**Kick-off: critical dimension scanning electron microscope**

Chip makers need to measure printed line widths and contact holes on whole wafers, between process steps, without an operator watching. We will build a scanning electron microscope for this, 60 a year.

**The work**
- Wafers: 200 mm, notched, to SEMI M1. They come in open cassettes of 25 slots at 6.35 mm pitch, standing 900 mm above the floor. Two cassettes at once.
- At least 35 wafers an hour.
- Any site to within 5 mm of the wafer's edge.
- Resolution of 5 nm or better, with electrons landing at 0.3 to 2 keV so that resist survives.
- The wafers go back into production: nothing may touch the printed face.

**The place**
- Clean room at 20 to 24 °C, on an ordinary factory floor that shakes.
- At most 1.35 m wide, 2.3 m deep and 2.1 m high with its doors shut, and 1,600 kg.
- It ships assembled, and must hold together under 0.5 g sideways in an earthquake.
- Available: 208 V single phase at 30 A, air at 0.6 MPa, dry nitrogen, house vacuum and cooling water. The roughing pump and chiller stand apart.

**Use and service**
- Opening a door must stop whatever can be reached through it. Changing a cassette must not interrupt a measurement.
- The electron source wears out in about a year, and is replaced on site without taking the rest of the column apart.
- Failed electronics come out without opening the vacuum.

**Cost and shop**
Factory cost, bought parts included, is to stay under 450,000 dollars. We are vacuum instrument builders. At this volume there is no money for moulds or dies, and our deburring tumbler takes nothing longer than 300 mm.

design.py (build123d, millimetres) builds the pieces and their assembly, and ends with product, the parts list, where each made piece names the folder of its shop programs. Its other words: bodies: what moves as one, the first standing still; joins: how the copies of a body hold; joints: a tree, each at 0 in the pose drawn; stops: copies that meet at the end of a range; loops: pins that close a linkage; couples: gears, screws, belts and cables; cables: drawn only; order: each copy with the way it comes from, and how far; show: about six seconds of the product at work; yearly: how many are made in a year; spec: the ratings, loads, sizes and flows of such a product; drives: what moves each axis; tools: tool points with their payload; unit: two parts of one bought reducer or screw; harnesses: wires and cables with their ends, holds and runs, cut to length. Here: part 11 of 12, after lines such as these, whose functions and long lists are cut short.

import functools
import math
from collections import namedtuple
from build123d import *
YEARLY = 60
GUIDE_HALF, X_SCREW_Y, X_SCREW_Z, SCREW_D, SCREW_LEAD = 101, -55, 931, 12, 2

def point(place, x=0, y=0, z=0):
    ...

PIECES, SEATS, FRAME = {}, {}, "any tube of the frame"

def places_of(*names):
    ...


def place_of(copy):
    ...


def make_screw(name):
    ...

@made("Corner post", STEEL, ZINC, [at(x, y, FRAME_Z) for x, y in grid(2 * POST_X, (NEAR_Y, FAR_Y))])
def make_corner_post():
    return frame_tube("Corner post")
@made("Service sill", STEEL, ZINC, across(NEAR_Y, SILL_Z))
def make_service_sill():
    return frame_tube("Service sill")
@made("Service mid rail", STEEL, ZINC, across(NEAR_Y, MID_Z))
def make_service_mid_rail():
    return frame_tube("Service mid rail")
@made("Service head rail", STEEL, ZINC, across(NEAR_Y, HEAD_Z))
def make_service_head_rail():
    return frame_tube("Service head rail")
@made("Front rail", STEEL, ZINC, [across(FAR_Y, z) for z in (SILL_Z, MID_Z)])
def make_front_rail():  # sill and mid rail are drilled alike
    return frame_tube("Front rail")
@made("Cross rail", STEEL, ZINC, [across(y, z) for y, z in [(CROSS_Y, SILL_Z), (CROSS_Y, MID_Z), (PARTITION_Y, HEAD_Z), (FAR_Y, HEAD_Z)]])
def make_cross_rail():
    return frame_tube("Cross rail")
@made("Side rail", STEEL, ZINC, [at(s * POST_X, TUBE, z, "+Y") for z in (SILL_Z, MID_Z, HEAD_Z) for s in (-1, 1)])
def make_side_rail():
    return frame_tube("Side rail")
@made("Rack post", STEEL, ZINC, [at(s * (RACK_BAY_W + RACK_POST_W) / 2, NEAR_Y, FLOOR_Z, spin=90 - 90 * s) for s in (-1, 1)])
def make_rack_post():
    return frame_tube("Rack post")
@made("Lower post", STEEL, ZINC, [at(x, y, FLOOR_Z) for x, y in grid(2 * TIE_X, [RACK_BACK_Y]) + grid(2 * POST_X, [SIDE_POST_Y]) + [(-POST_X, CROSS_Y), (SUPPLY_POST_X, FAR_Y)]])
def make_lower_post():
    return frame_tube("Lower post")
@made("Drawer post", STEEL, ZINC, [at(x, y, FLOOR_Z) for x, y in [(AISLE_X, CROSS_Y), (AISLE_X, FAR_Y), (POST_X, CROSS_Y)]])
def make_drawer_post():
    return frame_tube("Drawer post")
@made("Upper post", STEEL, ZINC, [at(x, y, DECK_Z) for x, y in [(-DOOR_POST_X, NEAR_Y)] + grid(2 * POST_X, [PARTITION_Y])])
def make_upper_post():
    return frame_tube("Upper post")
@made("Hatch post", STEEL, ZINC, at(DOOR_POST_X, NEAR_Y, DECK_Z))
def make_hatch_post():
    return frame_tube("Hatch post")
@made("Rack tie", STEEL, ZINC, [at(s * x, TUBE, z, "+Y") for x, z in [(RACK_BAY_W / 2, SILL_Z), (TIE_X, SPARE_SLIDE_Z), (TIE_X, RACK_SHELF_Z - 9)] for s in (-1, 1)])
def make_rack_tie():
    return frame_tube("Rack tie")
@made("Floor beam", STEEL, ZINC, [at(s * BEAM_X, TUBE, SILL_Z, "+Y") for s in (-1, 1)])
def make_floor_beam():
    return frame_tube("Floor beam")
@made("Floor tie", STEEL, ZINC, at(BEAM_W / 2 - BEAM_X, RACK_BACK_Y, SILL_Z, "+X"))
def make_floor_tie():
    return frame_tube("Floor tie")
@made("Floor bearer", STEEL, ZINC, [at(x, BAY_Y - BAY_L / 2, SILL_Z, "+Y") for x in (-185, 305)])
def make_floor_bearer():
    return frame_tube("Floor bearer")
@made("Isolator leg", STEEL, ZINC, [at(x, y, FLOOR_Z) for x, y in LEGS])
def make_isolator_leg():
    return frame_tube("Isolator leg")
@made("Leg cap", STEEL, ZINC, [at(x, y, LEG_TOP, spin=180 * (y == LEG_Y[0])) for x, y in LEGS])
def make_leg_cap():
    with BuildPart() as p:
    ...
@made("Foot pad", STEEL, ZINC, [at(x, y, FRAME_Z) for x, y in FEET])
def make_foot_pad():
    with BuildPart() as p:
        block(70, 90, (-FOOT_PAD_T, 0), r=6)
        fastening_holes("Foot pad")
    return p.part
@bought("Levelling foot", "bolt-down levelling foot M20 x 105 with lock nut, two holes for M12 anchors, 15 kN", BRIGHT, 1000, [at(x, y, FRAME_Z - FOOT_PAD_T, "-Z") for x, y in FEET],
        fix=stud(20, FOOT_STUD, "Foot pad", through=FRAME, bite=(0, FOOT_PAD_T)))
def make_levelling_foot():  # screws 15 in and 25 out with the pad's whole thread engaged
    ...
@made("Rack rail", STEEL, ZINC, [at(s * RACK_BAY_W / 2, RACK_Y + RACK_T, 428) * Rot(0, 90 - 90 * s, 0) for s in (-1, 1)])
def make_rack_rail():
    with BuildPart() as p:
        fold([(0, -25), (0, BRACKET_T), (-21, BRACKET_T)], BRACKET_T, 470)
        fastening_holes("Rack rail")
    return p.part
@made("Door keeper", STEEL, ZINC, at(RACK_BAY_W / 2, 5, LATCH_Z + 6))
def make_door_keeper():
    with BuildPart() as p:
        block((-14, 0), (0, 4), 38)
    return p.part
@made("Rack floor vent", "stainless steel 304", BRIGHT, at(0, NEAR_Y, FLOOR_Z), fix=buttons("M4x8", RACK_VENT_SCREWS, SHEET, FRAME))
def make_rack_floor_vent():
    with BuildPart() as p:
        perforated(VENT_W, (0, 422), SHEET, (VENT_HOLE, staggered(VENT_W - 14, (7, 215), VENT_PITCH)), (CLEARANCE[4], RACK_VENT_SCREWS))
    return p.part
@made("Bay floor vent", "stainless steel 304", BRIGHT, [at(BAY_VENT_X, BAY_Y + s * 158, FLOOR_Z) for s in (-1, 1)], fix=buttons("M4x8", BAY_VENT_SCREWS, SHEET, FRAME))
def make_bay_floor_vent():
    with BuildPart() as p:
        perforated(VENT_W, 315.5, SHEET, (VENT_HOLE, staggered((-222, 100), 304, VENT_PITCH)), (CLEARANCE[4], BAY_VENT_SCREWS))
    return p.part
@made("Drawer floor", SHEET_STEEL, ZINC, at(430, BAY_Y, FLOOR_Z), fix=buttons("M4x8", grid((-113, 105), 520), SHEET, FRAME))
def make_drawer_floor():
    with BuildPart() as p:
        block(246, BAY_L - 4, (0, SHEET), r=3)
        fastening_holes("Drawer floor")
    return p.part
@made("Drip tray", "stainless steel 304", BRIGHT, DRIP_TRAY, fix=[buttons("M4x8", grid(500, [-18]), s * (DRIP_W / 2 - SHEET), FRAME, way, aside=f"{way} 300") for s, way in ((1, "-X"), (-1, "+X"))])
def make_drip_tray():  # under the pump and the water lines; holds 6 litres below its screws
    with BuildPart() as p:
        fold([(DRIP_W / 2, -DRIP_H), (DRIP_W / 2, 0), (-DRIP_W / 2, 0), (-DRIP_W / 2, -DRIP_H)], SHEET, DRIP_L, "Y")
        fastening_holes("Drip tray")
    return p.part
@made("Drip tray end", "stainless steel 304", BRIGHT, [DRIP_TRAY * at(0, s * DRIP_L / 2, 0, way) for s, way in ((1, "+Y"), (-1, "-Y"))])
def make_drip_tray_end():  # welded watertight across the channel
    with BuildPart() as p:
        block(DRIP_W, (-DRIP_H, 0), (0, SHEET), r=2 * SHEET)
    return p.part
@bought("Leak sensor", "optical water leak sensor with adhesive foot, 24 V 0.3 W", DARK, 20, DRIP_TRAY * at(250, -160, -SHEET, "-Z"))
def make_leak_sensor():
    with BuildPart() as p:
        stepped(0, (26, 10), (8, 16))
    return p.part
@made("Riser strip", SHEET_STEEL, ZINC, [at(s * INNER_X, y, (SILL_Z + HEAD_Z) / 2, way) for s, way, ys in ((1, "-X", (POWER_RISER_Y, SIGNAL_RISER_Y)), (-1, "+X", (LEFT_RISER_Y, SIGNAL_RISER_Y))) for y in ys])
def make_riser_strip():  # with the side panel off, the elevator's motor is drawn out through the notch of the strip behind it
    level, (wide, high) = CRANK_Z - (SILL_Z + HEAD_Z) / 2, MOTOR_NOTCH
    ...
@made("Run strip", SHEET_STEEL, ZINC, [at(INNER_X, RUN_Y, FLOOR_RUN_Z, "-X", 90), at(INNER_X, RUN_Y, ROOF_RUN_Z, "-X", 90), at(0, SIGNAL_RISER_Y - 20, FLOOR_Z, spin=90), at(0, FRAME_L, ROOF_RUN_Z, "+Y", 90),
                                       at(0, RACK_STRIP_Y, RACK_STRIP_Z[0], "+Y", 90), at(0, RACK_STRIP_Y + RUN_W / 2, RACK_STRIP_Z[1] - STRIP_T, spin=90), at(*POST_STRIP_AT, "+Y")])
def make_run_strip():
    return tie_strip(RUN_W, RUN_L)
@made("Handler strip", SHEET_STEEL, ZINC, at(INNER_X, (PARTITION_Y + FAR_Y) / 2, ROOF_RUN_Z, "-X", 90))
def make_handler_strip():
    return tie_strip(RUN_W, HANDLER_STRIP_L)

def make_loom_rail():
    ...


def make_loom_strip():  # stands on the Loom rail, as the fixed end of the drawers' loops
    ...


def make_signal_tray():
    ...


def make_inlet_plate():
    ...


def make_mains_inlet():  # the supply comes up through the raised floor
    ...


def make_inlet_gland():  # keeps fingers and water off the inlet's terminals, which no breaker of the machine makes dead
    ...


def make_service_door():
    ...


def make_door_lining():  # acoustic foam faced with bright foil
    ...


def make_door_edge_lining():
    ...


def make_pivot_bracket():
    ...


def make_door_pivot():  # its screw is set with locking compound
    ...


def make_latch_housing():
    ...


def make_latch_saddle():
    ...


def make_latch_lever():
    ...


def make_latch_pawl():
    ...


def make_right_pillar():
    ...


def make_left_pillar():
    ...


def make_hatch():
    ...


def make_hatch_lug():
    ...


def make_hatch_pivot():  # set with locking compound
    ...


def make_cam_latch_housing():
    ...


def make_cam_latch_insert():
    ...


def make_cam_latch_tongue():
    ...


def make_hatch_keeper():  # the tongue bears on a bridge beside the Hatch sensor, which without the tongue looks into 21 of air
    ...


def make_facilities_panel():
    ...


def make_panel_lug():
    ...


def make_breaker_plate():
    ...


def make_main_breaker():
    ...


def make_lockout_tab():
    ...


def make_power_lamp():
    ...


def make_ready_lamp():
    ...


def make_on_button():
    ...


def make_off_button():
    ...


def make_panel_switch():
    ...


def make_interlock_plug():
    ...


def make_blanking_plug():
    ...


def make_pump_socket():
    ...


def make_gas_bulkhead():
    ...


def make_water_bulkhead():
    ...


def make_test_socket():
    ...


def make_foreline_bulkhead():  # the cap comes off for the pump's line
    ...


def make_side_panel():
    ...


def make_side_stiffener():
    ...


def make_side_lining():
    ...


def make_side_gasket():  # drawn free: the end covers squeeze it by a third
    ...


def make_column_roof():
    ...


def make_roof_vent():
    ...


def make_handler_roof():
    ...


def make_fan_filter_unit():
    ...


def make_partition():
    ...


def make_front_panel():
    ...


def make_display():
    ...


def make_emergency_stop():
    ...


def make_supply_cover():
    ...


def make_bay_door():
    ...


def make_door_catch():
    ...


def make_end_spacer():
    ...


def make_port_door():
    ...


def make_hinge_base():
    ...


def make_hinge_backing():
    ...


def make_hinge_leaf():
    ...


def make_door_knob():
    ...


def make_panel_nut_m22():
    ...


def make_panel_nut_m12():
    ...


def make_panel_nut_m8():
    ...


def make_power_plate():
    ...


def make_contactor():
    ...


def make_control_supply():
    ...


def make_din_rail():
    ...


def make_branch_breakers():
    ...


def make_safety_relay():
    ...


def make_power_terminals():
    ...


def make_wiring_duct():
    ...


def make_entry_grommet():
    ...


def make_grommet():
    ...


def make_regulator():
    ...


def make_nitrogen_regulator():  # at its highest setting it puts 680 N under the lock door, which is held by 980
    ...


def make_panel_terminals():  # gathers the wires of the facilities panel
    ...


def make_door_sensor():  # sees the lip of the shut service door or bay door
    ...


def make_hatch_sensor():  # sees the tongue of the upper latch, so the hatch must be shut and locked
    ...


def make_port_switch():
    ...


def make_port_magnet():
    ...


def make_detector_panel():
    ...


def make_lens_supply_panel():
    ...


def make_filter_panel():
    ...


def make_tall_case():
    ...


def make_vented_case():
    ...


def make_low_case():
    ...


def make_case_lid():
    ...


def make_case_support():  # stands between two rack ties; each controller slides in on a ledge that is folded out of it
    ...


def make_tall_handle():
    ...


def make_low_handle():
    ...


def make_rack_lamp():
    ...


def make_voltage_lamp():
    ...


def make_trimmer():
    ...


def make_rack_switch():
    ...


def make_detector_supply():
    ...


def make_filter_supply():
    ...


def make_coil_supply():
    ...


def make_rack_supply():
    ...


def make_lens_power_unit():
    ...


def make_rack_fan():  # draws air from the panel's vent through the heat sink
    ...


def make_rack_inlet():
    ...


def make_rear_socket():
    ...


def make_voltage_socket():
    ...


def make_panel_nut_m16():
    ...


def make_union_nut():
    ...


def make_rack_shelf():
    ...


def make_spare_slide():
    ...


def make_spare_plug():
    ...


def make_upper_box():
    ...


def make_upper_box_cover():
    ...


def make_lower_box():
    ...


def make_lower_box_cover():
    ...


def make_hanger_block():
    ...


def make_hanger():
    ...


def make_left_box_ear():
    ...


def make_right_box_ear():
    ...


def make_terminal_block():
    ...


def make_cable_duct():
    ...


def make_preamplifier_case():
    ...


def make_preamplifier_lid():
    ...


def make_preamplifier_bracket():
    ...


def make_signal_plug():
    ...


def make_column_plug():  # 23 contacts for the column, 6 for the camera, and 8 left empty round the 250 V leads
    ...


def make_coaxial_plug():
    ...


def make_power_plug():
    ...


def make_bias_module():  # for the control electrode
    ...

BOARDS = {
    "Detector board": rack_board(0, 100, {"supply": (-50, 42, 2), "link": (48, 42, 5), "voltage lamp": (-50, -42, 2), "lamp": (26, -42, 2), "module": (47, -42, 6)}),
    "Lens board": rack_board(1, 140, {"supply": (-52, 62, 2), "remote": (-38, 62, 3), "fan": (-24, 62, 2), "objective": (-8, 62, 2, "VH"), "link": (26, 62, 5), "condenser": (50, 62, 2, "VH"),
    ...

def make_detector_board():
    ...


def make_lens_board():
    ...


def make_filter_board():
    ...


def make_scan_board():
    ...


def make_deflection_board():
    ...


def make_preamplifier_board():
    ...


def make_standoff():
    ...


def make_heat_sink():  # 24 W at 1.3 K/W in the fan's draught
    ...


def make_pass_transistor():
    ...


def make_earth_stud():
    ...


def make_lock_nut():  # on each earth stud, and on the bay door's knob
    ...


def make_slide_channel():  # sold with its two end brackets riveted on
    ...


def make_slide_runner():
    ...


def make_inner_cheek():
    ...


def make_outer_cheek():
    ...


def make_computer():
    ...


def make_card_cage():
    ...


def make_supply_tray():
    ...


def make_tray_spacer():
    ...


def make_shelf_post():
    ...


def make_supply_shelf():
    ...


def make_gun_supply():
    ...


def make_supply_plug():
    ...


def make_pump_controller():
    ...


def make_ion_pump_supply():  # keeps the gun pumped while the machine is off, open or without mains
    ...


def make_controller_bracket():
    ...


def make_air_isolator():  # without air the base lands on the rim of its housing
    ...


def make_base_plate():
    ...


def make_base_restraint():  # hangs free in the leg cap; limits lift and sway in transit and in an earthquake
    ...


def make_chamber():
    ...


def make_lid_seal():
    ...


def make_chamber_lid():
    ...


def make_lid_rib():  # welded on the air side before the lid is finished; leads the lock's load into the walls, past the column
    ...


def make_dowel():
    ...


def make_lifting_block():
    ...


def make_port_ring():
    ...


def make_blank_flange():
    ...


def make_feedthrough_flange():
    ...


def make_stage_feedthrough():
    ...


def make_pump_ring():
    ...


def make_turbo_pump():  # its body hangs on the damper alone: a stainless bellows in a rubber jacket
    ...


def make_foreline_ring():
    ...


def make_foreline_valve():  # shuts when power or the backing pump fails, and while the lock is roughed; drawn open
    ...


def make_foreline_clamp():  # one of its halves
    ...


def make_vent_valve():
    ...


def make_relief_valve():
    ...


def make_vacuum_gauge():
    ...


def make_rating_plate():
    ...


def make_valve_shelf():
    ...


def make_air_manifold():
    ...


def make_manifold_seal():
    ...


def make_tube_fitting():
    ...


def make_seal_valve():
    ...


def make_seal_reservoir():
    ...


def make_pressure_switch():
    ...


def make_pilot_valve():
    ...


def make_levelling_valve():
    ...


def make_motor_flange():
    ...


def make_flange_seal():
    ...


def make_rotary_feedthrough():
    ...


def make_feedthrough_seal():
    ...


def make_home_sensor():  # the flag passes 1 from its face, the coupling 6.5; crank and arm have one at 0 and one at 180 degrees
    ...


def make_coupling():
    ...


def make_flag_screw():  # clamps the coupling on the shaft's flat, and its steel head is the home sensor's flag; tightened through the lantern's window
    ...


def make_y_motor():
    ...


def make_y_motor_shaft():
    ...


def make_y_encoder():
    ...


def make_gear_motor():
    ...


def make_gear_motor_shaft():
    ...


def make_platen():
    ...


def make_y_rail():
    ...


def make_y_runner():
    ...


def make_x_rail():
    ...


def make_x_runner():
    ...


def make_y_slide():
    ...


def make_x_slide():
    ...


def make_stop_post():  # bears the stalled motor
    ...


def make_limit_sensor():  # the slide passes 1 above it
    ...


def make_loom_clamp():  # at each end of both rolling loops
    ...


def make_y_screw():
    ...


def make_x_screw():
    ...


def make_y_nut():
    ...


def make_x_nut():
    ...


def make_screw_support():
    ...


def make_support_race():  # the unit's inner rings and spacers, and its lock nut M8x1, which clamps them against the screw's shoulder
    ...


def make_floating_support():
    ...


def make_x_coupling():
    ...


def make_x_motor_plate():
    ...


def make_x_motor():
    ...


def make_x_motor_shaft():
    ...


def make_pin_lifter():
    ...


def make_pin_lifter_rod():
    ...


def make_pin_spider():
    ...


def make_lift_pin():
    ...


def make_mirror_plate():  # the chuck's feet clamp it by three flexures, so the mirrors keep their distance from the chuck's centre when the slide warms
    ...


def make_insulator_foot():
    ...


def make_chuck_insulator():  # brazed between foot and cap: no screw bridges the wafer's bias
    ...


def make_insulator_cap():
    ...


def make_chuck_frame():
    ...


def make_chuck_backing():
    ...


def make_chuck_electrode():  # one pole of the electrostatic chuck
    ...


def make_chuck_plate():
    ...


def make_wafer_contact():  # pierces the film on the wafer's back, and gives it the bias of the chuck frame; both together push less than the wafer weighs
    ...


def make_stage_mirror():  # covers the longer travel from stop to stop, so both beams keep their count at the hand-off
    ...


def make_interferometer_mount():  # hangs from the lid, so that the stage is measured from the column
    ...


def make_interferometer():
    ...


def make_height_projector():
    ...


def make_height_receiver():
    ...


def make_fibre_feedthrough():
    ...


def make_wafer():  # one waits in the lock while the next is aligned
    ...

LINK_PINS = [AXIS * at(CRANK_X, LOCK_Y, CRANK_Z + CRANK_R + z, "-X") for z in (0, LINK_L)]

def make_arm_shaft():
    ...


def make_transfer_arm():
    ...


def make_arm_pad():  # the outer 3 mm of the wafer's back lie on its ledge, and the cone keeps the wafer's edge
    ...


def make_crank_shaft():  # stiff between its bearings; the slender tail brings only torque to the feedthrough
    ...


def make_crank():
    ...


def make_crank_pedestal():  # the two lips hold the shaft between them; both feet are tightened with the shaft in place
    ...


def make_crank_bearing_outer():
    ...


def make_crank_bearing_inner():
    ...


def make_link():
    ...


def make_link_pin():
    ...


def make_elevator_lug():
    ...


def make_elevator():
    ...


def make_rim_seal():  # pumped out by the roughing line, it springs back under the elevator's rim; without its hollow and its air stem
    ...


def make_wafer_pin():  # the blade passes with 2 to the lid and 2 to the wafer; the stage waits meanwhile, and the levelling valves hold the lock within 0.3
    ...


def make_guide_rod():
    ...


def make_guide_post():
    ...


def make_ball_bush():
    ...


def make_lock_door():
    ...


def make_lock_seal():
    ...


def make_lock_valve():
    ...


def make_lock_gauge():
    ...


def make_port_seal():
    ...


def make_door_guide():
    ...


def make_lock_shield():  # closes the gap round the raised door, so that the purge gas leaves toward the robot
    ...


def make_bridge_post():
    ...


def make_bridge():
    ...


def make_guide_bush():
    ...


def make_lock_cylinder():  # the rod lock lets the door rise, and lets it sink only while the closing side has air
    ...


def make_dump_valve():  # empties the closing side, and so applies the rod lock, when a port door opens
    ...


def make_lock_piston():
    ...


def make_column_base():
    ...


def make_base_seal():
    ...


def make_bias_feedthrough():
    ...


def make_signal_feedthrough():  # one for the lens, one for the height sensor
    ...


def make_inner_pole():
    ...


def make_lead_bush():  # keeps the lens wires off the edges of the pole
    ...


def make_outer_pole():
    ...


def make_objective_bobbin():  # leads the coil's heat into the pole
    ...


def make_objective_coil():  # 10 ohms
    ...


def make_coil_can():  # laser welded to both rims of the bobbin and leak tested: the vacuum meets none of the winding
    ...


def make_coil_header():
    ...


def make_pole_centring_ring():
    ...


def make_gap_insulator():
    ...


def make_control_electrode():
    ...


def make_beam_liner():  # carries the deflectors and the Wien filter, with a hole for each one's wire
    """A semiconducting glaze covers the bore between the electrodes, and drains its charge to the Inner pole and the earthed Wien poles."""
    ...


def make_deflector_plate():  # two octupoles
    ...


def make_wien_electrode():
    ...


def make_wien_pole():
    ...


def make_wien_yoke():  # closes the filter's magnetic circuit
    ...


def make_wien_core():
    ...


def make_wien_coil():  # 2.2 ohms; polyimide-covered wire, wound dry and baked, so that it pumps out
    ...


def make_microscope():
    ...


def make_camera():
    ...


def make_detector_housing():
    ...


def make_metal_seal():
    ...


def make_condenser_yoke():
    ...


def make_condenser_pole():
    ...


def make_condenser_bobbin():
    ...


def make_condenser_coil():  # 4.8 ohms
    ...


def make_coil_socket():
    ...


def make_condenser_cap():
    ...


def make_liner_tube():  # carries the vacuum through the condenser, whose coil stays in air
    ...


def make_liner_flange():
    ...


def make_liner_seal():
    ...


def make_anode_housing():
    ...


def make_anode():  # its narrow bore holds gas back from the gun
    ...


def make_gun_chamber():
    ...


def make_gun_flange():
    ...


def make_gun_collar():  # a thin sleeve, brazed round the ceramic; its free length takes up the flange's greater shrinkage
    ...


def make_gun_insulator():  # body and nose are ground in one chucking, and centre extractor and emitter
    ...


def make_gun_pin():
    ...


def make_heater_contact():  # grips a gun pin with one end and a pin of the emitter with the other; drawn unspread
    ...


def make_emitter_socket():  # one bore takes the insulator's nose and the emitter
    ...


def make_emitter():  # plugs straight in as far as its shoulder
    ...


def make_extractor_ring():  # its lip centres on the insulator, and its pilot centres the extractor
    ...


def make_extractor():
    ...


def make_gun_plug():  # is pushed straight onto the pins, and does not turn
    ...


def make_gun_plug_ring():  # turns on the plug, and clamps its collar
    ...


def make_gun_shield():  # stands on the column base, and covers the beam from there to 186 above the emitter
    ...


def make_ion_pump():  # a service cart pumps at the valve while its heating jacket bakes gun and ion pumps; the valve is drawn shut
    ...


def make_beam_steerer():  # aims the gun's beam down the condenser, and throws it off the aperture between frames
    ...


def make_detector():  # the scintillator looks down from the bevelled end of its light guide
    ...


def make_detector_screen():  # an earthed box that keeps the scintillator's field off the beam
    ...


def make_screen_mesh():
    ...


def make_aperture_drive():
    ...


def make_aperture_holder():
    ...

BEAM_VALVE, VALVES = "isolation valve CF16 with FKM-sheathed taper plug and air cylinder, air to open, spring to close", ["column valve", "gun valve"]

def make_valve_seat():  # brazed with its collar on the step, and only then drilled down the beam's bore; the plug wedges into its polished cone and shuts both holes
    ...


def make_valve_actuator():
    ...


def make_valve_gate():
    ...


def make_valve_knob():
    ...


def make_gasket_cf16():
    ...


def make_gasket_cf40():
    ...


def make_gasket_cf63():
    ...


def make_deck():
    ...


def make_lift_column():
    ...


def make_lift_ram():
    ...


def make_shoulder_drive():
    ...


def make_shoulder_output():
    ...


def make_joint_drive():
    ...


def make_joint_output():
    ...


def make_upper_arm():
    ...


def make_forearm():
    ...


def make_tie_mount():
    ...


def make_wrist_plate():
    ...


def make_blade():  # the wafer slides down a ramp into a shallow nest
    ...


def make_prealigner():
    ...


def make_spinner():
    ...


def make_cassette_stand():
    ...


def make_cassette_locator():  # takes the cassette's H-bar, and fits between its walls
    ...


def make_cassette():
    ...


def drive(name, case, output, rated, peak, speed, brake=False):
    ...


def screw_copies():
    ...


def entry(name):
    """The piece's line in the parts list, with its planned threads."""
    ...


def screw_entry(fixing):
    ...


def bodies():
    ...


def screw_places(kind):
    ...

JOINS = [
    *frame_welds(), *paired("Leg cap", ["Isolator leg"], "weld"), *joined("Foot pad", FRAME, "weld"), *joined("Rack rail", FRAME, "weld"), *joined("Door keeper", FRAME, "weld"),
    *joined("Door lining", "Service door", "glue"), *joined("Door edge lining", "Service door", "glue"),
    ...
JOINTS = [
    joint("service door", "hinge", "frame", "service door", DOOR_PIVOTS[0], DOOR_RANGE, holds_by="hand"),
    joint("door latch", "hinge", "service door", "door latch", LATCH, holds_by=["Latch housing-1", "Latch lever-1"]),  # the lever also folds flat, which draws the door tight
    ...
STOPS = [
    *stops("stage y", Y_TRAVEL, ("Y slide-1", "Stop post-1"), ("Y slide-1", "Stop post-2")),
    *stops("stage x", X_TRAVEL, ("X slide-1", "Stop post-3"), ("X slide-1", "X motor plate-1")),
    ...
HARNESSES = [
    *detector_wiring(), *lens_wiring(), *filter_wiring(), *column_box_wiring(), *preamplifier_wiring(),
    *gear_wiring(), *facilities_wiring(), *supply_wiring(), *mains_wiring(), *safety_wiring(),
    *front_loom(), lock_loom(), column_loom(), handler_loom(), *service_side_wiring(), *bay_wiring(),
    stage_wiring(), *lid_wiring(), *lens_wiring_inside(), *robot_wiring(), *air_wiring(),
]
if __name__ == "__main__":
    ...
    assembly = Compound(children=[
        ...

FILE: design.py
        place_of("Loom rail-1") * make_loom_rail(),  # Loom rail-1
        place_of("Signal tray-1") * make_signal_tray(),  # Signal tray-1
        place_of("Inlet plate-1") * make_inlet_plate(),  # Inlet plate-1
        place_of("Mains inlet-1") * make_mains_inlet(),  # Mains inlet-1
        place_of("Inlet gland-1") * make_inlet_gland(),  # Inlet gland-1
        place_of("Service door-1") * make_service_door(),  # Service door-1
        place_of("Door lining-1") * make_door_lining(),  # Door lining-1
        place_of("Door edge lining-1") * make_door_edge_lining(),  # Door edge lining-1
        *[place * make_pivot_bracket() for place in places_of("Pivot bracket")],  # Pivot bracket
        *[place * make_door_pivot() for place in places_of("Door pivot")],  # Door pivot
        place_of("Latch housing-1") * make_latch_housing(),  # Latch housing-1
        place_of("Latch saddle-1") * make_latch_saddle(),  # Latch saddle-1
        place_of("Latch lever-1") * make_latch_lever(),  # Latch lever-1
        place_of("Latch pawl-1") * make_latch_pawl(),  # Latch pawl-1
        place_of("Right pillar-1") * make_right_pillar(),  # Right pillar-1
        place_of("Left pillar-1") * make_left_pillar(),  # Left pillar-1
        place_of("Hatch-1") * make_hatch(),  # Hatch-1
        *[place * make_hatch_lug() for place in places_of("Hatch lug")],  # Hatch lug
        *[place * make_hatch_pivot() for place in places_of("Hatch pivot")],  # Hatch pivot
        *[place * make_cam_latch_housing() for place in places_of("Cam latch housing")],  # Cam latch housing
        *[place * make_cam_latch_insert() for place in places_of("Cam latch insert")],  # Cam latch insert
        *[place * make_cam_latch_tongue() for place in places_of("Cam latch tongue")],  # Cam latch tongue
        *[place * make_hatch_keeper() for place in places_of("Hatch keeper")],  # Hatch keeper
        place_of("Facilities panel-1") * make_facilities_panel(),  # Facilities panel-1
        *[place * make_panel_lug() for place in places_of("Panel lug")],  # Panel lug
        place_of("Breaker plate-1") * make_breaker_plate(),  # Breaker plate-1
        place_of("Main breaker-1") * make_main_breaker(),  # Main breaker-1
        *[place * make_lockout_tab() for place in places_of("Lockout tab")],  # Lockout tab
        place_of("Power lamp-1") * make_power_lamp(),  # Power lamp-1
        place_of("Ready lamp-1") * make_ready_lamp(),  # Ready lamp-1

        place_of("On button-1") * make_on_button(),  # On button-1
        place_of("Off button-1") * make_off_button(),  # Off button-1
        *[place * make_panel_switch() for place in places_of("Panel switch")],  # Panel switch
        place_of("Interlock plug-1") * make_interlock_plug(),  # Interlock plug-1
        place_of("Blanking plug-1") * make_blanking_plug(),  # Blanking plug-1
        place_of("Pump socket-1") * make_pump_socket(),  # Pump socket-1
        *[place * make_gas_bulkhead() for place in places_of("Gas bulkhead")],  # Gas bulkhead
        *[place * make_water_bulkhead() for place in places_of("Water bulkhead")],  # Water bulkhead
        *[place * make_test_socket() for place in places_of("Test socket")],  # Test socket
        *[place * make_foreline_bulkhead() for place in places_of("Foreline bulkhead")],  # Foreline bulkhead
        *[place * make_side_panel() for place in places_of("Side panel")],  # Side panel
        *[place * make_side_stiffener() for place in places_of("Side stiffener")],  # Side stiffener
        *[place * make_side_lining() for place in places_of("Side lining")],  # Side lining
        *[place * make_side_gasket() for place in places_of("Side gasket")],  # Side gasket
        place_of("Column roof-1") * make_column_roof(),  # Column roof-1
        *[place * make_roof_vent() for place in places_of("Roof vent")],  # Roof vent
        place_of("Handler roof-1") * make_handler_roof(),  # Handler roof-1
        place_of("Fan filter unit-1") * make_fan_filter_unit(),  # Fan filter unit-1
        place_of("Partition-1") * make_partition(),  # Partition-1
        place_of("Front panel-1") * make_front_panel(),  # Front panel-1
        place_of("Display-1") * make_display(),  # Display-1
        place_of("Emergency stop-1") * make_emergency_stop(),  # Emergency stop-1
        place_of("Supply cover-1") * make_supply_cover(),  # Supply cover-1
        place_of("Bay door-1") * make_bay_door(),  # Bay door-1
        place_of("Door catch-1") * make_door_catch(),  # Door catch-1
        *[place * make_end_spacer() for place in places_of("End spacer")],  # End spacer
        *[place * make_port_door() for place in places_of("Port door")],  # Port door
        *[place * make_hinge_base() for place in places_of("Hinge base")],  # Hinge base
        *[place * make_hinge_backing() for place in places_of("Hinge backing")],  # Hinge backing
        *[place * make_hinge_leaf() for place in places_of("Hinge leaf")],  # Hinge leaf
        *[place * make_door_knob() for place in places_of("Door knob")],  # Door knob
        *[place * make_panel_nut_m22() for place in places_of("Panel nut M22")],  # Panel nut M22
        *[place * make_panel_nut_m12() for place in places_of("Panel nut M12")],  # Panel nut M12
        *[place * make_panel_nut_m8() for place in places_of("Panel nut M8")],  # Panel nut M8
        place_of("Power plate-1") * make_power_plate(),  # Power plate-1
        place_of("Contactor-1") * make_contactor(),  # Contactor-1
        place_of("Control supply-1") * make_control_supply(),  # Control supply-1
        *[place * make_din_rail() for place in places_of("DIN rail")],  # DIN rail
        place_of("Branch breakers-1") * make_branch_breakers(),  # Branch breakers-1
        place_of("Safety relay-1") * make_safety_relay(),  # Safety relay-1
        place_of("Power terminals-1") * make_power_terminals(),  # Power terminals-1
        place_of("Wiring duct-1") * make_wiring_duct(),  # Wiring duct-1
        place_of("Entry grommet-1") * make_entry_grommet(),  # Entry grommet-1
        *[place * make_grommet() for place in places_of("Grommet")],  # Grommet
        place_of("Regulator-1") * make_regulator(),  # Regulator-1
        place_of("Nitrogen regulator-1") * make_nitrogen_regulator(),  # Nitrogen regulator-1
        place_of("Panel terminals-1") * make_panel_terminals(),  # Panel terminals-1
        *[place * make_door_sensor() for place in places_of("Door sensor")],  # Door sensor
        place_of("Hatch sensor-1") * make_hatch_sensor(),  # Hatch sensor-1
        *[place * make_port_switch() for place in places_of("Port switch")],  # Port switch
        *[place * make_port_magnet() for place in places_of("Port magnet")],  # Port magnet
        place_of("Detector panel-1") * make_detector_panel(),  # Detector panel-1
        place_of("Lens supply panel-1") * make_lens_supply_panel(),  # Lens supply panel-1
        place_of("Filter panel-1") * make_filter_panel(),  # Filter panel-1
        place_of("Tall case-1") * make_tall_case(),  # Tall case-1
        place_of("Vented case-1") * make_vented_case(),  # Vented case-1
        place_of("Low case-1") * make_low_case(),  # Low case-1
        *[place * make_case_lid() for place in places_of("Case lid")],  # Case lid
        *[place * make_case_support() for place in places_of("Case support")],  # Case support
        *[place * make_tall_handle() for place in places_of("Tall handle")],  # Tall handle
        *[place * make_low_handle() for place in places_of("Low handle")],  # Low handle
        *[place * make_rack_lamp() for place in places_of("Rack lamp")],  # Rack lamp
        *[place * make_voltage_lamp() for place in places_of("Voltage lamp")],  # Voltage lamp
        *[place * make_trimmer() for place in places_of("Trimmer")],  # Trimmer
        *[place * make_rack_switch() for place in places_of("Rack switch")],  # Rack switch
        place_of("Detector supply-1") * make_detector_supply(),  # Detector supply-1
        place_of("Filter supply-1") * make_filter_supply(),  # Filter supply-1
        place_of("Coil supply-1") * make_coil_supply(),  # Coil supply-1
        place_of("Rack supply-1") * make_rack_supply(),  # Rack supply-1
        place_of("Lens power unit-1") * make_lens_power_unit(),  # Lens power unit-1
        place_of("Rack fan-1") * make_rack_fan(),  # Rack fan-1
        *[place * make_rack_inlet() for place in places_of("Rack inlet")],  # Rack inlet
        *[place * make_rear_socket() for place in places_of("Rear socket")],  # Rear socket
        *[place * make_voltage_socket() for place in places_of("Voltage socket")],  # Voltage socket
        *[place * make_panel_nut_m16() for place in places_of("Panel nut M16")],  # Panel nut M16
        *[place * make_union_nut() for place in places_of("Union nut")],  # Union nut
        place_of("Rack shelf-1") * make_rack_shelf(),  # Rack shelf-1
        *[place * make_spare_slide() for place in places_of("Spare slide")],  # Spare slide
        place_of("Spare plug-1") * make_spare_plug(),  # Spare plug-1
        place_of("Upper box-1") * make_upper_box(),  # Upper box-1
        place_of("Upper box cover-1") * make_upper_box_cover(),  # Upper box cover-1
        place_of("Lower box-1") * make_lower_box(),  # Lower box-1
        place_of("Lower box cover-1") * make_lower_box_cover(),  # Lower box cover-1
        *[place * make_hanger_block() for place in places_of("Hanger block")],  # Hanger block
        *[place * make_hanger() for place in places_of("Hanger")],  # Hanger
        place_of("Left box ear-1") * make_left_box_ear(),  # Left box ear-1
        place_of("Right box ear-1") * make_right_box_ear(),  # Right box ear-1
        place_of("Terminal block-1") * make_terminal_block(),  # Terminal block-1
        place_of("Cable duct-1") * make_cable_duct(),  # Cable duct-1
        place_of("Preamplifier case-1") * make_preamplifier_case(),  # Preamplifier case-1
        place_of("Preamplifier lid-1") * make_preamplifier_lid(),  # Preamplifier lid-1
        place_of("Preamplifier bracket-1") * make_preamplifier_bracket(),  # Preamplifier bracket-1
        *[place * make_signal_plug() for place in places_of("Signal plug")],  # Signal plug
        place_of("Column plug-1") * make_column_plug(),  # Column plug-1
        *[place * make_coaxial_plug() for place in places_of("Coaxial plug")],  # Coaxial plug
        place_of("Power plug-1") * make_power_plug(),  # Power plug-1
        place_of("Bias module-1") * make_bias_module(),  # Bias module-1
        place_of("Detector board-1") * make_detector_board(),  # Detector board-1
        place_of("Lens board-1") * make_lens_board(),  # Lens board-1
        place_of("Filter board-1") * make_filter_board(),  # Filter board-1
        place_of("Scan board-1") * make_scan_board(),  # Scan board-1
        place_of("Deflection board-1") * make_deflection_board(),  # Deflection board-1
        place_of("Preamplifier board-1") * make_preamplifier_board(),  # Preamplifier board-1
        *[place * make_standoff() for place in places_of("Standoff")],  # Standoff
        place_of("Heat sink-1") * make_heat_sink(),  # Heat sink-1
        *[place * make_pass_transistor() for place in places_of("Pass transistor")],  # Pass transistor
        *[place * make_earth_stud() for place in places_of("Earth stud")],  # Earth stud
        *[place * make_lock_nut() for place in places_of("Lock nut")],  # Lock nut
        *[place * make_slide_channel() for place in places_of("Slide channel")],  # Slide channel
        *[place * make_slide_runner() for place in places_of("Slide runner")],  # Slide runner
        *[place * make_inner_cheek() for place in places_of("Inner cheek")],  # Inner cheek
        *[place * make_outer_cheek() for place in places_of("Outer cheek")],  # Outer cheek
        place_of("Computer-1") * make_computer(),  # Computer-1
        place_of("Card cage-1") * make_card_cage(),  # Card cage-1
        place_of("Supply tray-1") * make_supply_tray(),  # Supply tray-1
        *[place * make_tray_spacer() for place in places_of("Tray spacer")],  # Tray spacer
        *[place * make_shelf_post() for place in places_of("Shelf post")],  # Shelf post
        place_of("Supply shelf-1") * make_supply_shelf(),  # Supply shelf-1
        place_of("Gun supply-1") * make_gun_supply(),  # Gun supply-1
        place_of("Supply plug-1") * make_supply_plug(),  # Supply plug-1
        place_of("Pump controller-1") * make_pump_controller(),  # Pump controller-1
        place_of("Ion pump supply-1") * make_ion_pump_supply(),  # Ion pump supply-1
        place_of("Controller bracket-1") * make_controller_bracket(),  # Controller bracket-1
        *[place * make_air_isolator() for place in places_of("Air isolator")],  # Air isolator
        place_of("Base plate-1") * make_base_plate(),  # Base plate-1
        *[place * make_base_restraint() for place in places_of("Base restraint")],  # Base restraint
        place_of("Chamber-1") * make_chamber(),  # Chamber-1
        place_of("Lid seal-1") * make_lid_seal(),  # Lid seal-1
        place_of("Chamber lid-1") * make_chamber_lid(),  # Chamber lid-1
        place_of("Lid rib-1") * make_lid_rib(),  # Lid rib-1
        *[place * make_dowel() for place in places_of("Dowel")],  # Dowel
        *[place * make_lifting_block() for place in places_of("Lifting block")],  # Lifting block
        *[place * make_port_ring() for place in places_of("Port ring")],  # Port ring
        place_of("Blank flange-1") * make_blank_flange(),  # Blank flange-1
        place_of("Feedthrough flange-1") * make_feedthrough_flange(),  # Feedthrough flange-1
        place_of("Stage feedthrough-1") * make_stage_feedthrough(),  # Stage feedthrough-1
        place_of("Pump ring-1") * make_pump_ring(),  # Pump ring-1
        place_of("Turbo pump-1") * make_turbo_pump(),  # Turbo pump-1
        place_of("Foreline ring-1") * make_foreline_ring(),  # Foreline ring-1
        place_of("Foreline valve-1") * make_foreline_valve(),  # Foreline valve-1
        *[place * make_foreline_clamp() for place in places_of("Foreline clamp")],  # Foreline clamp
        place_of("Vent valve-1") * make_vent_valve(),  # Vent valve-1
        place_of("Relief valve-1") * make_relief_valve(),  # Relief valve-1
        place_of("Vacuum gauge-1") * make_vacuum_gauge(),  # Vacuum gauge-1
        place_of("Rating plate-1") * make_rating_plate(),  # Rating plate-1
        place_of("Loom strip-1") * make_loom_strip(),  # Loom strip-1
        *[place * make_tie_mount() for place in places_of("Tie mount")],  # Tie mount
        place_of("Valve shelf-1") * make_valve_shelf(),  # Valve shelf-1
        place_of("Air manifold-1") * make_air_manifold(),  # Air manifold-1
        place_of("Manifold seal-1") * make_manifold_seal(),  # Manifold seal-1
        *[place * make_tube_fitting() for place in places_of("Tube fitting")],  # Tube fitting
        place_of("Seal valve-1") * make_seal_valve(),  # Seal valve-1
        place_of("Seal reservoir-1") * make_seal_reservoir(),  # Seal reservoir-1
        *[place * make_pressure_switch() for place in places_of("Pressure switch")],  # Pressure switch
        *[place * make_pilot_valve() for place in places_of("Pilot valve")],  # Pilot valve
        *[place * make_levelling_valve() for place in places_of("Levelling valve")],  # Levelling valve
        *[place * make_motor_flange() for place in places_of("Motor flange")],  # Motor flange
        *[place * make_flange_seal() for place in places_of("Flange seal")],  # Flange seal
        *[place * make_rotary_feedthrough() for place in places_of("Rotary feedthrough")],  # Rotary feedthrough
        *[place * make_feedthrough_seal() for place in places_of("Feedthrough seal")],  # Feedthrough seal
        *[place * make_home_sensor() for place in places_of("Home sensor")],  # Home sensor
        *[place * make_coupling() for place in places_of("Coupling")],  # Coupling
        *[place * make_flag_screw() for place in places_of("Flag screw")],  # Flag screw
        place_of("Y motor-1") * make_y_motor(),  # Y motor-1
        place_of("Y motor shaft-1") * make_y_motor_shaft(),  # Y motor shaft-1
        place_of("Y encoder-1") * make_y_encoder(),  # Y encoder-1
        *[place * make_gear_motor() for place in places_of("Gear motor")],  # Gear motor
        *[place * make_gear_motor_shaft() for place in places_of("Gear motor shaft")],  # Gear motor shaft
        place_of("Platen-1") * make_platen(),  # Platen-1
        *[place * make_y_rail() for place in places_of("Y rail")],  # Y rail
        *[place * make_y_runner() for place in places_of("Y runner")],  # Y runner
        *[place * make_x_rail() for place in places_of("X rail")],  # X rail
        *[place * make_x_runner() for place in places_of("X runner")],  # X runner
        place_of("Y slide-1") * make_y_slide(),  # Y slide-1
        place_of("X slide-1") * make_x_slide(),  # X slide-1
        *[place * make_stop_post() for place in places_of("Stop post")],  # Stop post
        *[place * make_limit_sensor() for place in places_of("Limit sensor")],  # Limit sensor
        *[place * make_loom_clamp() for place in places_of("Loom clamp")],  # Loom clamp
        place_of("Y screw-1") * make_y_screw(),  # Y screw-1
        place_of("X screw-1") * make_x_screw(),  # X screw-1
        place_of("Y nut-1") * make_y_nut(),  # Y nut-1
        place_of("X nut-1") * make_x_nut(),  # X nut-1
        *[place * make_screw_support() for place in places_of("Screw support")],  # Screw support
        *[place * make_support_race() for place in places_of("Support race")],  # Support race
        place_of("Floating support-1") * make_floating_support(),  # Floating support-1
        place_of("X coupling-1") * make_x_coupling(),  # X coupling-1
        place_of("X motor plate-1") * make_x_motor_plate(),  # X motor plate-1
        place_of("X motor-1") * make_x_motor(),  # X motor-1
        place_of("X motor shaft-1") * make_x_motor_shaft(),  # X motor shaft-1
        place_of("Pin lifter-1") * make_pin_lifter(),  # Pin lifter-1
        place_of("Pin lifter rod-1") * make_pin_lifter_rod(),  # Pin lifter rod-1
        place_of("Pin spider-1") * make_pin_spider(),  # Pin spider-1
        *[place * make_lift_pin() for place in places_of("Lift pin")],  # Lift pin
        place_of("Mirror plate-1") * make_mirror_plate(),  # Mirror plate-1
        *[place * make_insulator_foot() for place in places_of("Insulator foot")],  # Insulator foot
        *[place * make_chuck_insulator() for place in places_of("Chuck insulator")],  # Chuck insulator
        *[place * make_insulator_cap() for place in places_of("Insulator cap")],  # Insulator cap
        place_of("Chuck frame-1") * make_chuck_frame(),  # Chuck frame-1
        place_of("Chuck backing-1") * make_chuck_backing(),  # Chuck backing-1
        *[place * make_chuck_electrode() for place in places_of("Chuck electrode")],  # Chuck electrode
        place_of("Chuck plate-1") * make_chuck_plate(),  # Chuck plate-1
        *[place * make_wafer_contact() for place in places_of("Wafer contact")],  # Wafer contact
        *[place * make_stage_mirror() for place in places_of("Stage mirror")],  # Stage mirror
        *[place * make_interferometer_mount() for place in places_of("Interferometer mount")],  # Interferometer mount
        *[place * make_interferometer() for place in places_of("Interferometer")],  # Interferometer
        place_of("Height projector-1") * make_height_projector(),  # Height projector-1
        place_of("Height receiver-1") * make_height_receiver(),  # Height receiver-1
        place_of("Fibre feedthrough-1") * make_fibre_feedthrough(),  # Fibre feedthrough-1
        *[place * make_wafer() for place in places_of("Wafer")],  # Wafer
        place_of("Arm shaft-1") * make_arm_shaft(),  # Arm shaft-1
        place_of("Transfer arm-1") * make_transfer_arm(),  # Transfer arm-1
        *[place * make_arm_pad() for place in places_of("Arm pad")],  # Arm pad
        place_of("Crank shaft-1") * make_crank_shaft(),  # Crank shaft-1
        place_of("Crank-1") * make_crank(),  # Crank-1
        *[place * make_crank_pedestal() for place in places_of("Crank pedestal")],  # Crank pedestal
        *[place * make_crank_bearing_outer() for place in places_of("Crank bearing outer")],  # Crank bearing outer
        *[place * make_crank_bearing_inner() for place in places_of("Crank bearing inner")],  # Crank bearing inner
        place_of("Link-1") * make_link(),  # Link-1
        *[place * make_link_pin() for place in places_of("Link pin")],  # Link pin
        place_of("Elevator lug-1") * make_elevator_lug(),  # Elevator lug-1
        place_of("Elevator-1") * make_elevator(),  # Elevator-1
        place_of("Rim seal-1") * make_rim_seal(),  # Rim seal-1
        *[place * make_wafer_pin() for place in places_of("Wafer pin")],  # Wafer pin
        *[place * make_guide_rod() for place in places_of("Guide rod")],  # Guide rod
        *[place * make_guide_post() for place in places_of("Guide post")],  # Guide post
        *[place * make_ball_bush() for place in places_of("Ball bush")],  # Ball bush
        place_of("Lock door-1") * make_lock_door(),  # Lock door-1
        place_of("Lock seal-1") * make_lock_seal(),  # Lock seal-1
        place_of("Lock valve-1") * make_lock_valve(),  # Lock valve-1
        place_of("Lock gauge-1") * make_lock_gauge(),  # Lock gauge-1
        *[place * make_port_seal() for place in places_of("Port seal")],  # Port seal
        *[place * make_door_guide() for place in places_of("Door guide")],  # Door guide
        place_of("Lock shield-1") * make_lock_shield(),  # Lock shield-1
        *[place * make_bridge_post() for place in places_of("Bridge post")],  # Bridge post
        place_of("Bridge-1") * make_bridge(),  # Bridge-1
        *[place * make_guide_bush() for place in places_of("Guide bush")],  # Guide bush
        place_of("Lock cylinder-1") * make_lock_cylinder(),  # Lock cylinder-1
        place_of("Dump valve-1") * make_dump_valve(),  # Dump valve-1
        place_of("Lock piston-1") * make_lock_piston(),  # Lock piston-1
        place_of("Column base-1") * make_column_base(),  # Column base-1
        place_of("Base seal-1") * make_base_seal(),  # Base seal-1
        place_of("Bias feedthrough-1") * make_bias_feedthrough(),  # Bias feedthrough-1
        *[place * make_signal_feedthrough() for place in places_of("Signal feedthrough")],  # Signal feedthrough
        place_of("Inner pole-1") * make_inner_pole(),  # Inner pole-1
        *[place * make_lead_bush() for place in places_of("Lead bush")],  # Lead bush
        place_of("Outer pole-1") * make_outer_pole(),  # Outer pole-1
        place_of("Objective bobbin-1") * make_objective_bobbin(),  # Objective bobbin-1
        place_of("Objective coil-1") * make_objective_coil(),  # Objective coil-1
        place_of("Coil can-1") * make_coil_can(),  # Coil can-1
        place_of("Coil header-1") * make_coil_header(),  # Coil header-1
        place_of("Pole centring ring-1") * make_pole_centring_ring(),  # Pole centring ring-1
        place_of("Gap insulator-1") * make_gap_insulator(),  # Gap insulator-1
        place_of("Control electrode-1") * make_control_electrode(),  # Control electrode-1
        place_of("Beam liner-1") * make_beam_liner(),  # Beam liner-1
        *[place * make_deflector_plate() for place in places_of("Deflector plate")],  # Deflector plate
        *[place * make_wien_electrode() for place in places_of("Wien electrode")],  # Wien electrode
        *[place * make_wien_pole() for place in places_of("Wien pole")],  # Wien pole
        place_of("Wien yoke-1") * make_wien_yoke(),  # Wien yoke-1
        *[place * make_wien_core() for place in places_of("Wien core")],  # Wien core
        *[place * make_wien_coil() for place in places_of("Wien coil")],  # Wien coil
        place_of("Microscope-1") * make_microscope(),  # Microscope-1
        place_of("Camera-1") * make_camera(),  # Camera-1
        place_of("Detector housing-1") * make_detector_housing(),  # Detector housing-1
        *[place * make_metal_seal() for place in places_of("Metal seal")],  # Metal seal
        place_of("Condenser yoke-1") * make_condenser_yoke(),  # Condenser yoke-1
        place_of("Condenser pole-1") * make_condenser_pole(),  # Condenser pole-1
        place_of("Condenser bobbin-1") * make_condenser_bobbin(),  # Condenser bobbin-1
        place_of("Condenser coil-1") * make_condenser_coil(),  # Condenser coil-1
        place_of("Coil socket-1") * make_coil_socket(),  # Coil socket-1
        place_of("Condenser cap-1") * make_condenser_cap(),  # Condenser cap-1
        place_of("Liner tube-1") * make_liner_tube(),  # Liner tube-1
        place_of("Liner flange-1") * make_liner_flange(),  # Liner flange-1
        place_of("Liner seal-1") * make_liner_seal(),  # Liner seal-1
        place_of("Anode housing-1") * make_anode_housing(),  # Anode housing-1
        place_of("Anode-1") * make_anode(),  # Anode-1
        place_of("Gun chamber-1") * make_gun_chamber(),  # Gun chamber-1
        place_of("Gun flange-1") * make_gun_flange(),  # Gun flange-1
        place_of("Gun collar-1") * make_gun_collar(),  # Gun collar-1
        place_of("Gun insulator-1") * make_gun_insulator(),  # Gun insulator-1
        *[place * make_gun_pin() for place in places_of("Gun pin")],  # Gun pin
        *[place * make_heater_contact() for place in places_of("Heater contact")],  # Heater contact
        place_of("Emitter socket-1") * make_emitter_socket(),  # Emitter socket-1
        place_of("Emitter-1") * make_emitter(),  # Emitter-1
        place_of("Extractor ring-1") * make_extractor_ring(),  # Extractor ring-1
        place_of("Extractor-1") * make_extractor(),  # Extractor-1
        place_of("Gun plug-1") * make_gun_plug(),  # Gun plug-1
        place_of("Gun plug ring-1") * make_gun_plug_ring(),  # Gun plug ring-1
        place_of("Gun shield-1") * make_gun_shield(),  # Gun shield-1
        *[place * make_ion_pump() for place in places_of("Ion pump")],  # Ion pump
        place_of("Beam steerer-1") * make_beam_steerer(),  # Beam steerer-1
        place_of("Detector-1") * make_detector(),  # Detector-1
        place_of("Detector screen-1") * make_detector_screen(),  # Detector screen-1
        place_of("Screen mesh-1") * make_screen_mesh(),  # Screen mesh-1
        place_of("Aperture drive-1") * make_aperture_drive(),  # Aperture drive-1
        place_of("Aperture holder-1") * make_aperture_holder(),  # Aperture holder-1
        *[place * make_valve_seat() for place in places_of("Valve seat")],  # Valve seat
        *[place * make_valve_actuator() for place in places_of("Valve actuator")],  # Valve actuator
        *[place * make_valve_gate() for place in places_of("Valve gate")],  # Valve gate
        place_of("Valve knob-1") * make_valve_knob(),  # Valve knob-1
        *[place * make_gasket_cf16() for place in places_of("Gasket CF16")],  # Gasket CF16
        *[place * make_gasket_cf40() for place in places_of("Gasket CF40")],  # Gasket CF40
        place_of("Gasket CF63-1") * make_gasket_cf63(),  # Gasket CF63-1
        place_of("Deck-1") * make_deck(),  # Deck-1
        place_of("Lift column-1") * make_lift_column(),  # Lift column-1
        place_of("Lift ram-1") * make_lift_ram(),  # Lift ram-1
        place_of("Shoulder drive-1") * make_shoulder_drive(),  # Shoulder drive-1
        place_of("Shoulder output-1") * make_shoulder_output(),  # Shoulder output-1
        *[place * make_joint_drive() for place in places_of("Joint drive")],  # Joint drive
        *[place * make_joint_output() for place in places_of("Joint output")],  # Joint output
        place_of("Upper arm-1") * make_upper_arm(),  # Upper arm-1
        place_of("Forearm-1") * make_forearm(),  # Forearm-1
        place_of("Wrist plate-1") * make_wrist_plate(),  # Wrist plate-1
        place_of("Blade-1") * make_blade(),  # Blade-1

        place_of("Prealigner-1") * make_prealigner(),  # Prealigner-1
        place_of("Spinner-1") * make_spinner(),  # Spinner-1
        *[place * make_cassette_stand() for place in places_of("Cassette stand")],  # Cassette stand
        *[place * make_cassette_locator() for place in places_of("Cassette locator")],  # Cassette locator
        *[place * make_cassette() for place in places_of("Cassette")],  # Cassette
        *[place * make_screw("Button screw M3x6") for place in screw_places("Button screw M3x6")],  # Button screw M3x6
        *[place * make_screw("Button screw M3x8") for place in screw_places("Button screw M3x8")],  # Button screw M3x8
        *[place * make_screw("Button screw M4x6") for place in screw_places("Button screw M4x6")],  # Button screw M4x6
        *[place * make_screw("Button screw M4x8") for place in screw_places("Button screw M4x8")],  # Button screw M4x8
        *[place * make_screw("Button screw M5x10") for place in screw_places("Button screw M5x10")],  # Button screw M5x10
        *[place * make_screw("Button screw M6x55") for place in screw_places("Button screw M6x55")],  # Button screw M6x55
        *[place * make_screw("Cap screw M12x45") for place in screw_places("Cap screw M12x45")],  # Cap screw M12x45
        *[place * make_screw("Cap screw M3x12") for place in screw_places("Cap screw M3x12")],  # Cap screw M3x12
        *[place * make_screw("Cap screw M4x12") for place in screw_places("Cap screw M4x12")],  # Cap screw M4x12
        *[place * make_screw("Cap screw M4x16") for place in screw_places("Cap screw M4x16")],  # Cap screw M4x16
        *[place * make_screw("Cap screw M5x12") for place in screw_places("Cap screw M5x12")],  # Cap screw M5x12
        *[place * make_screw("Cap screw M5x25") for place in screw_places("Cap screw M5x25")],  # Cap screw M5x25
        *[place * make_screw("Cap screw M6x100") for place in screw_places("Cap screw M6x100")],  # Cap screw M6x100
        *[place * make_screw("Cap screw M6x25") for place in screw_places("Cap screw M6x25")],  # Cap screw M6x25
        *[place * make_screw("Cap screw M8x30") for place in screw_places("Cap screw M8x30")],  # Cap screw M8x30
        *[place * make_screw("Cap screw M8x80") for place in screw_places("Cap screw M8x80")],  # Cap screw M8x80
        *[place * make_screw("Set screw M3x5") for place in screw_places("Set screw M3x5")],  # Set screw M3x5
        *[place * make_screw("Set screw M4x8") for place in screw_places("Set screw M4x8")],  # Set screw M4x8
        *[place * make_screw("Vented button screw M3x10") for place in screw_places("Vented button screw M3x10")],  # Vented button screw M3x10
        *[place * make_screw("Vented cap screw M4x20") for place in screw_places("Vented cap screw M4x20")],  # Vented cap screw M4x20
        *[place * make_screw("Vented cap screw M6x25") for place in screw_places("Vented cap screw M6x25")],  # Vented cap screw M6x25
    ])

product = {
    "name": "Critical dimension scanning electron microscope for 200 mm wafers",
    "yearly": YEARLY,

    "pieces": {name: entry(name) for name in PIECES} | {f.fixing.screw: screw_entry(f.fixing) for f in screw_copies().values()},
    "bodies": bodies(),
    "joins": JOINS,
    "joints": JOINTS,
    "stops": STOPS,
    "loops": [{"between": ["link", "elevator"], "at": point(LINK_PINS[1]), "axis": [1, 0, 0]}],
    "couples": [{"follows": "y screw", "drive": "stage y", "ratio": 360 / SCREW_LEAD, "between": ["Y screw-1", "Y nut-1"], "unit": True},
                {"follows": "x screw", "drive": "stage x", "ratio": 360 / SCREW_LEAD, "between": ["X screw-1", "X nut-1"], "unit": True}],
    "drives": [
        drive("stage y", "Y motor-1", "Y motor shaft-1", 1200, 2500, 50),  # half the holding torque, lead 2, 90%
        drive("stage x", "X motor-1", "X motor shaft-1", 550, 1100, 50),
        drive("lift pins", "Pin lifter-1", "Pin lifter rod-1", 10, 10, 10, True),  # the piezo's friction is its brake
        drive("elevator crank", "Gear motor-1", "Gear motor shaft-1", 2, 4, 120, True),
        drive("transfer arm", "Gear motor-2", "Gear motor shaft-2", 2, 4, 120, True),
        drive("lock door", "Lock cylinder-1", "Lock piston-1", 880, 980, 20, True),  # bore 50, rod 16, 0.5 MPa; the rod lock is its brake
        *(drive(body, f"Valve actuator-{k}", f"Valve gate-{k}", 120, 160, 50) for k, body in enumerate(VALVES, 1)),
        drive("aperture", "Aperture drive-1", "Aperture holder-1", 20, 20, 1, True),  # the piezo's friction is its brake
        drive("robot lift", "Lift column-1", "Lift ram-1", 300, 500, 200, True),
        drive("shoulder", "Shoulder drive-1", "Shoulder output-1", 6.8, 18, 180),
        drive("elbow", "Joint drive-1", "Joint output-1", 2, 4.8, 360),
        drive("wrist", "Joint drive-2", "Joint output-2", 2, 4.8, 360),
        drive("spinner", "Prealigner-1", "Spinner-1", 0.2, 0.3, 360),
    ],
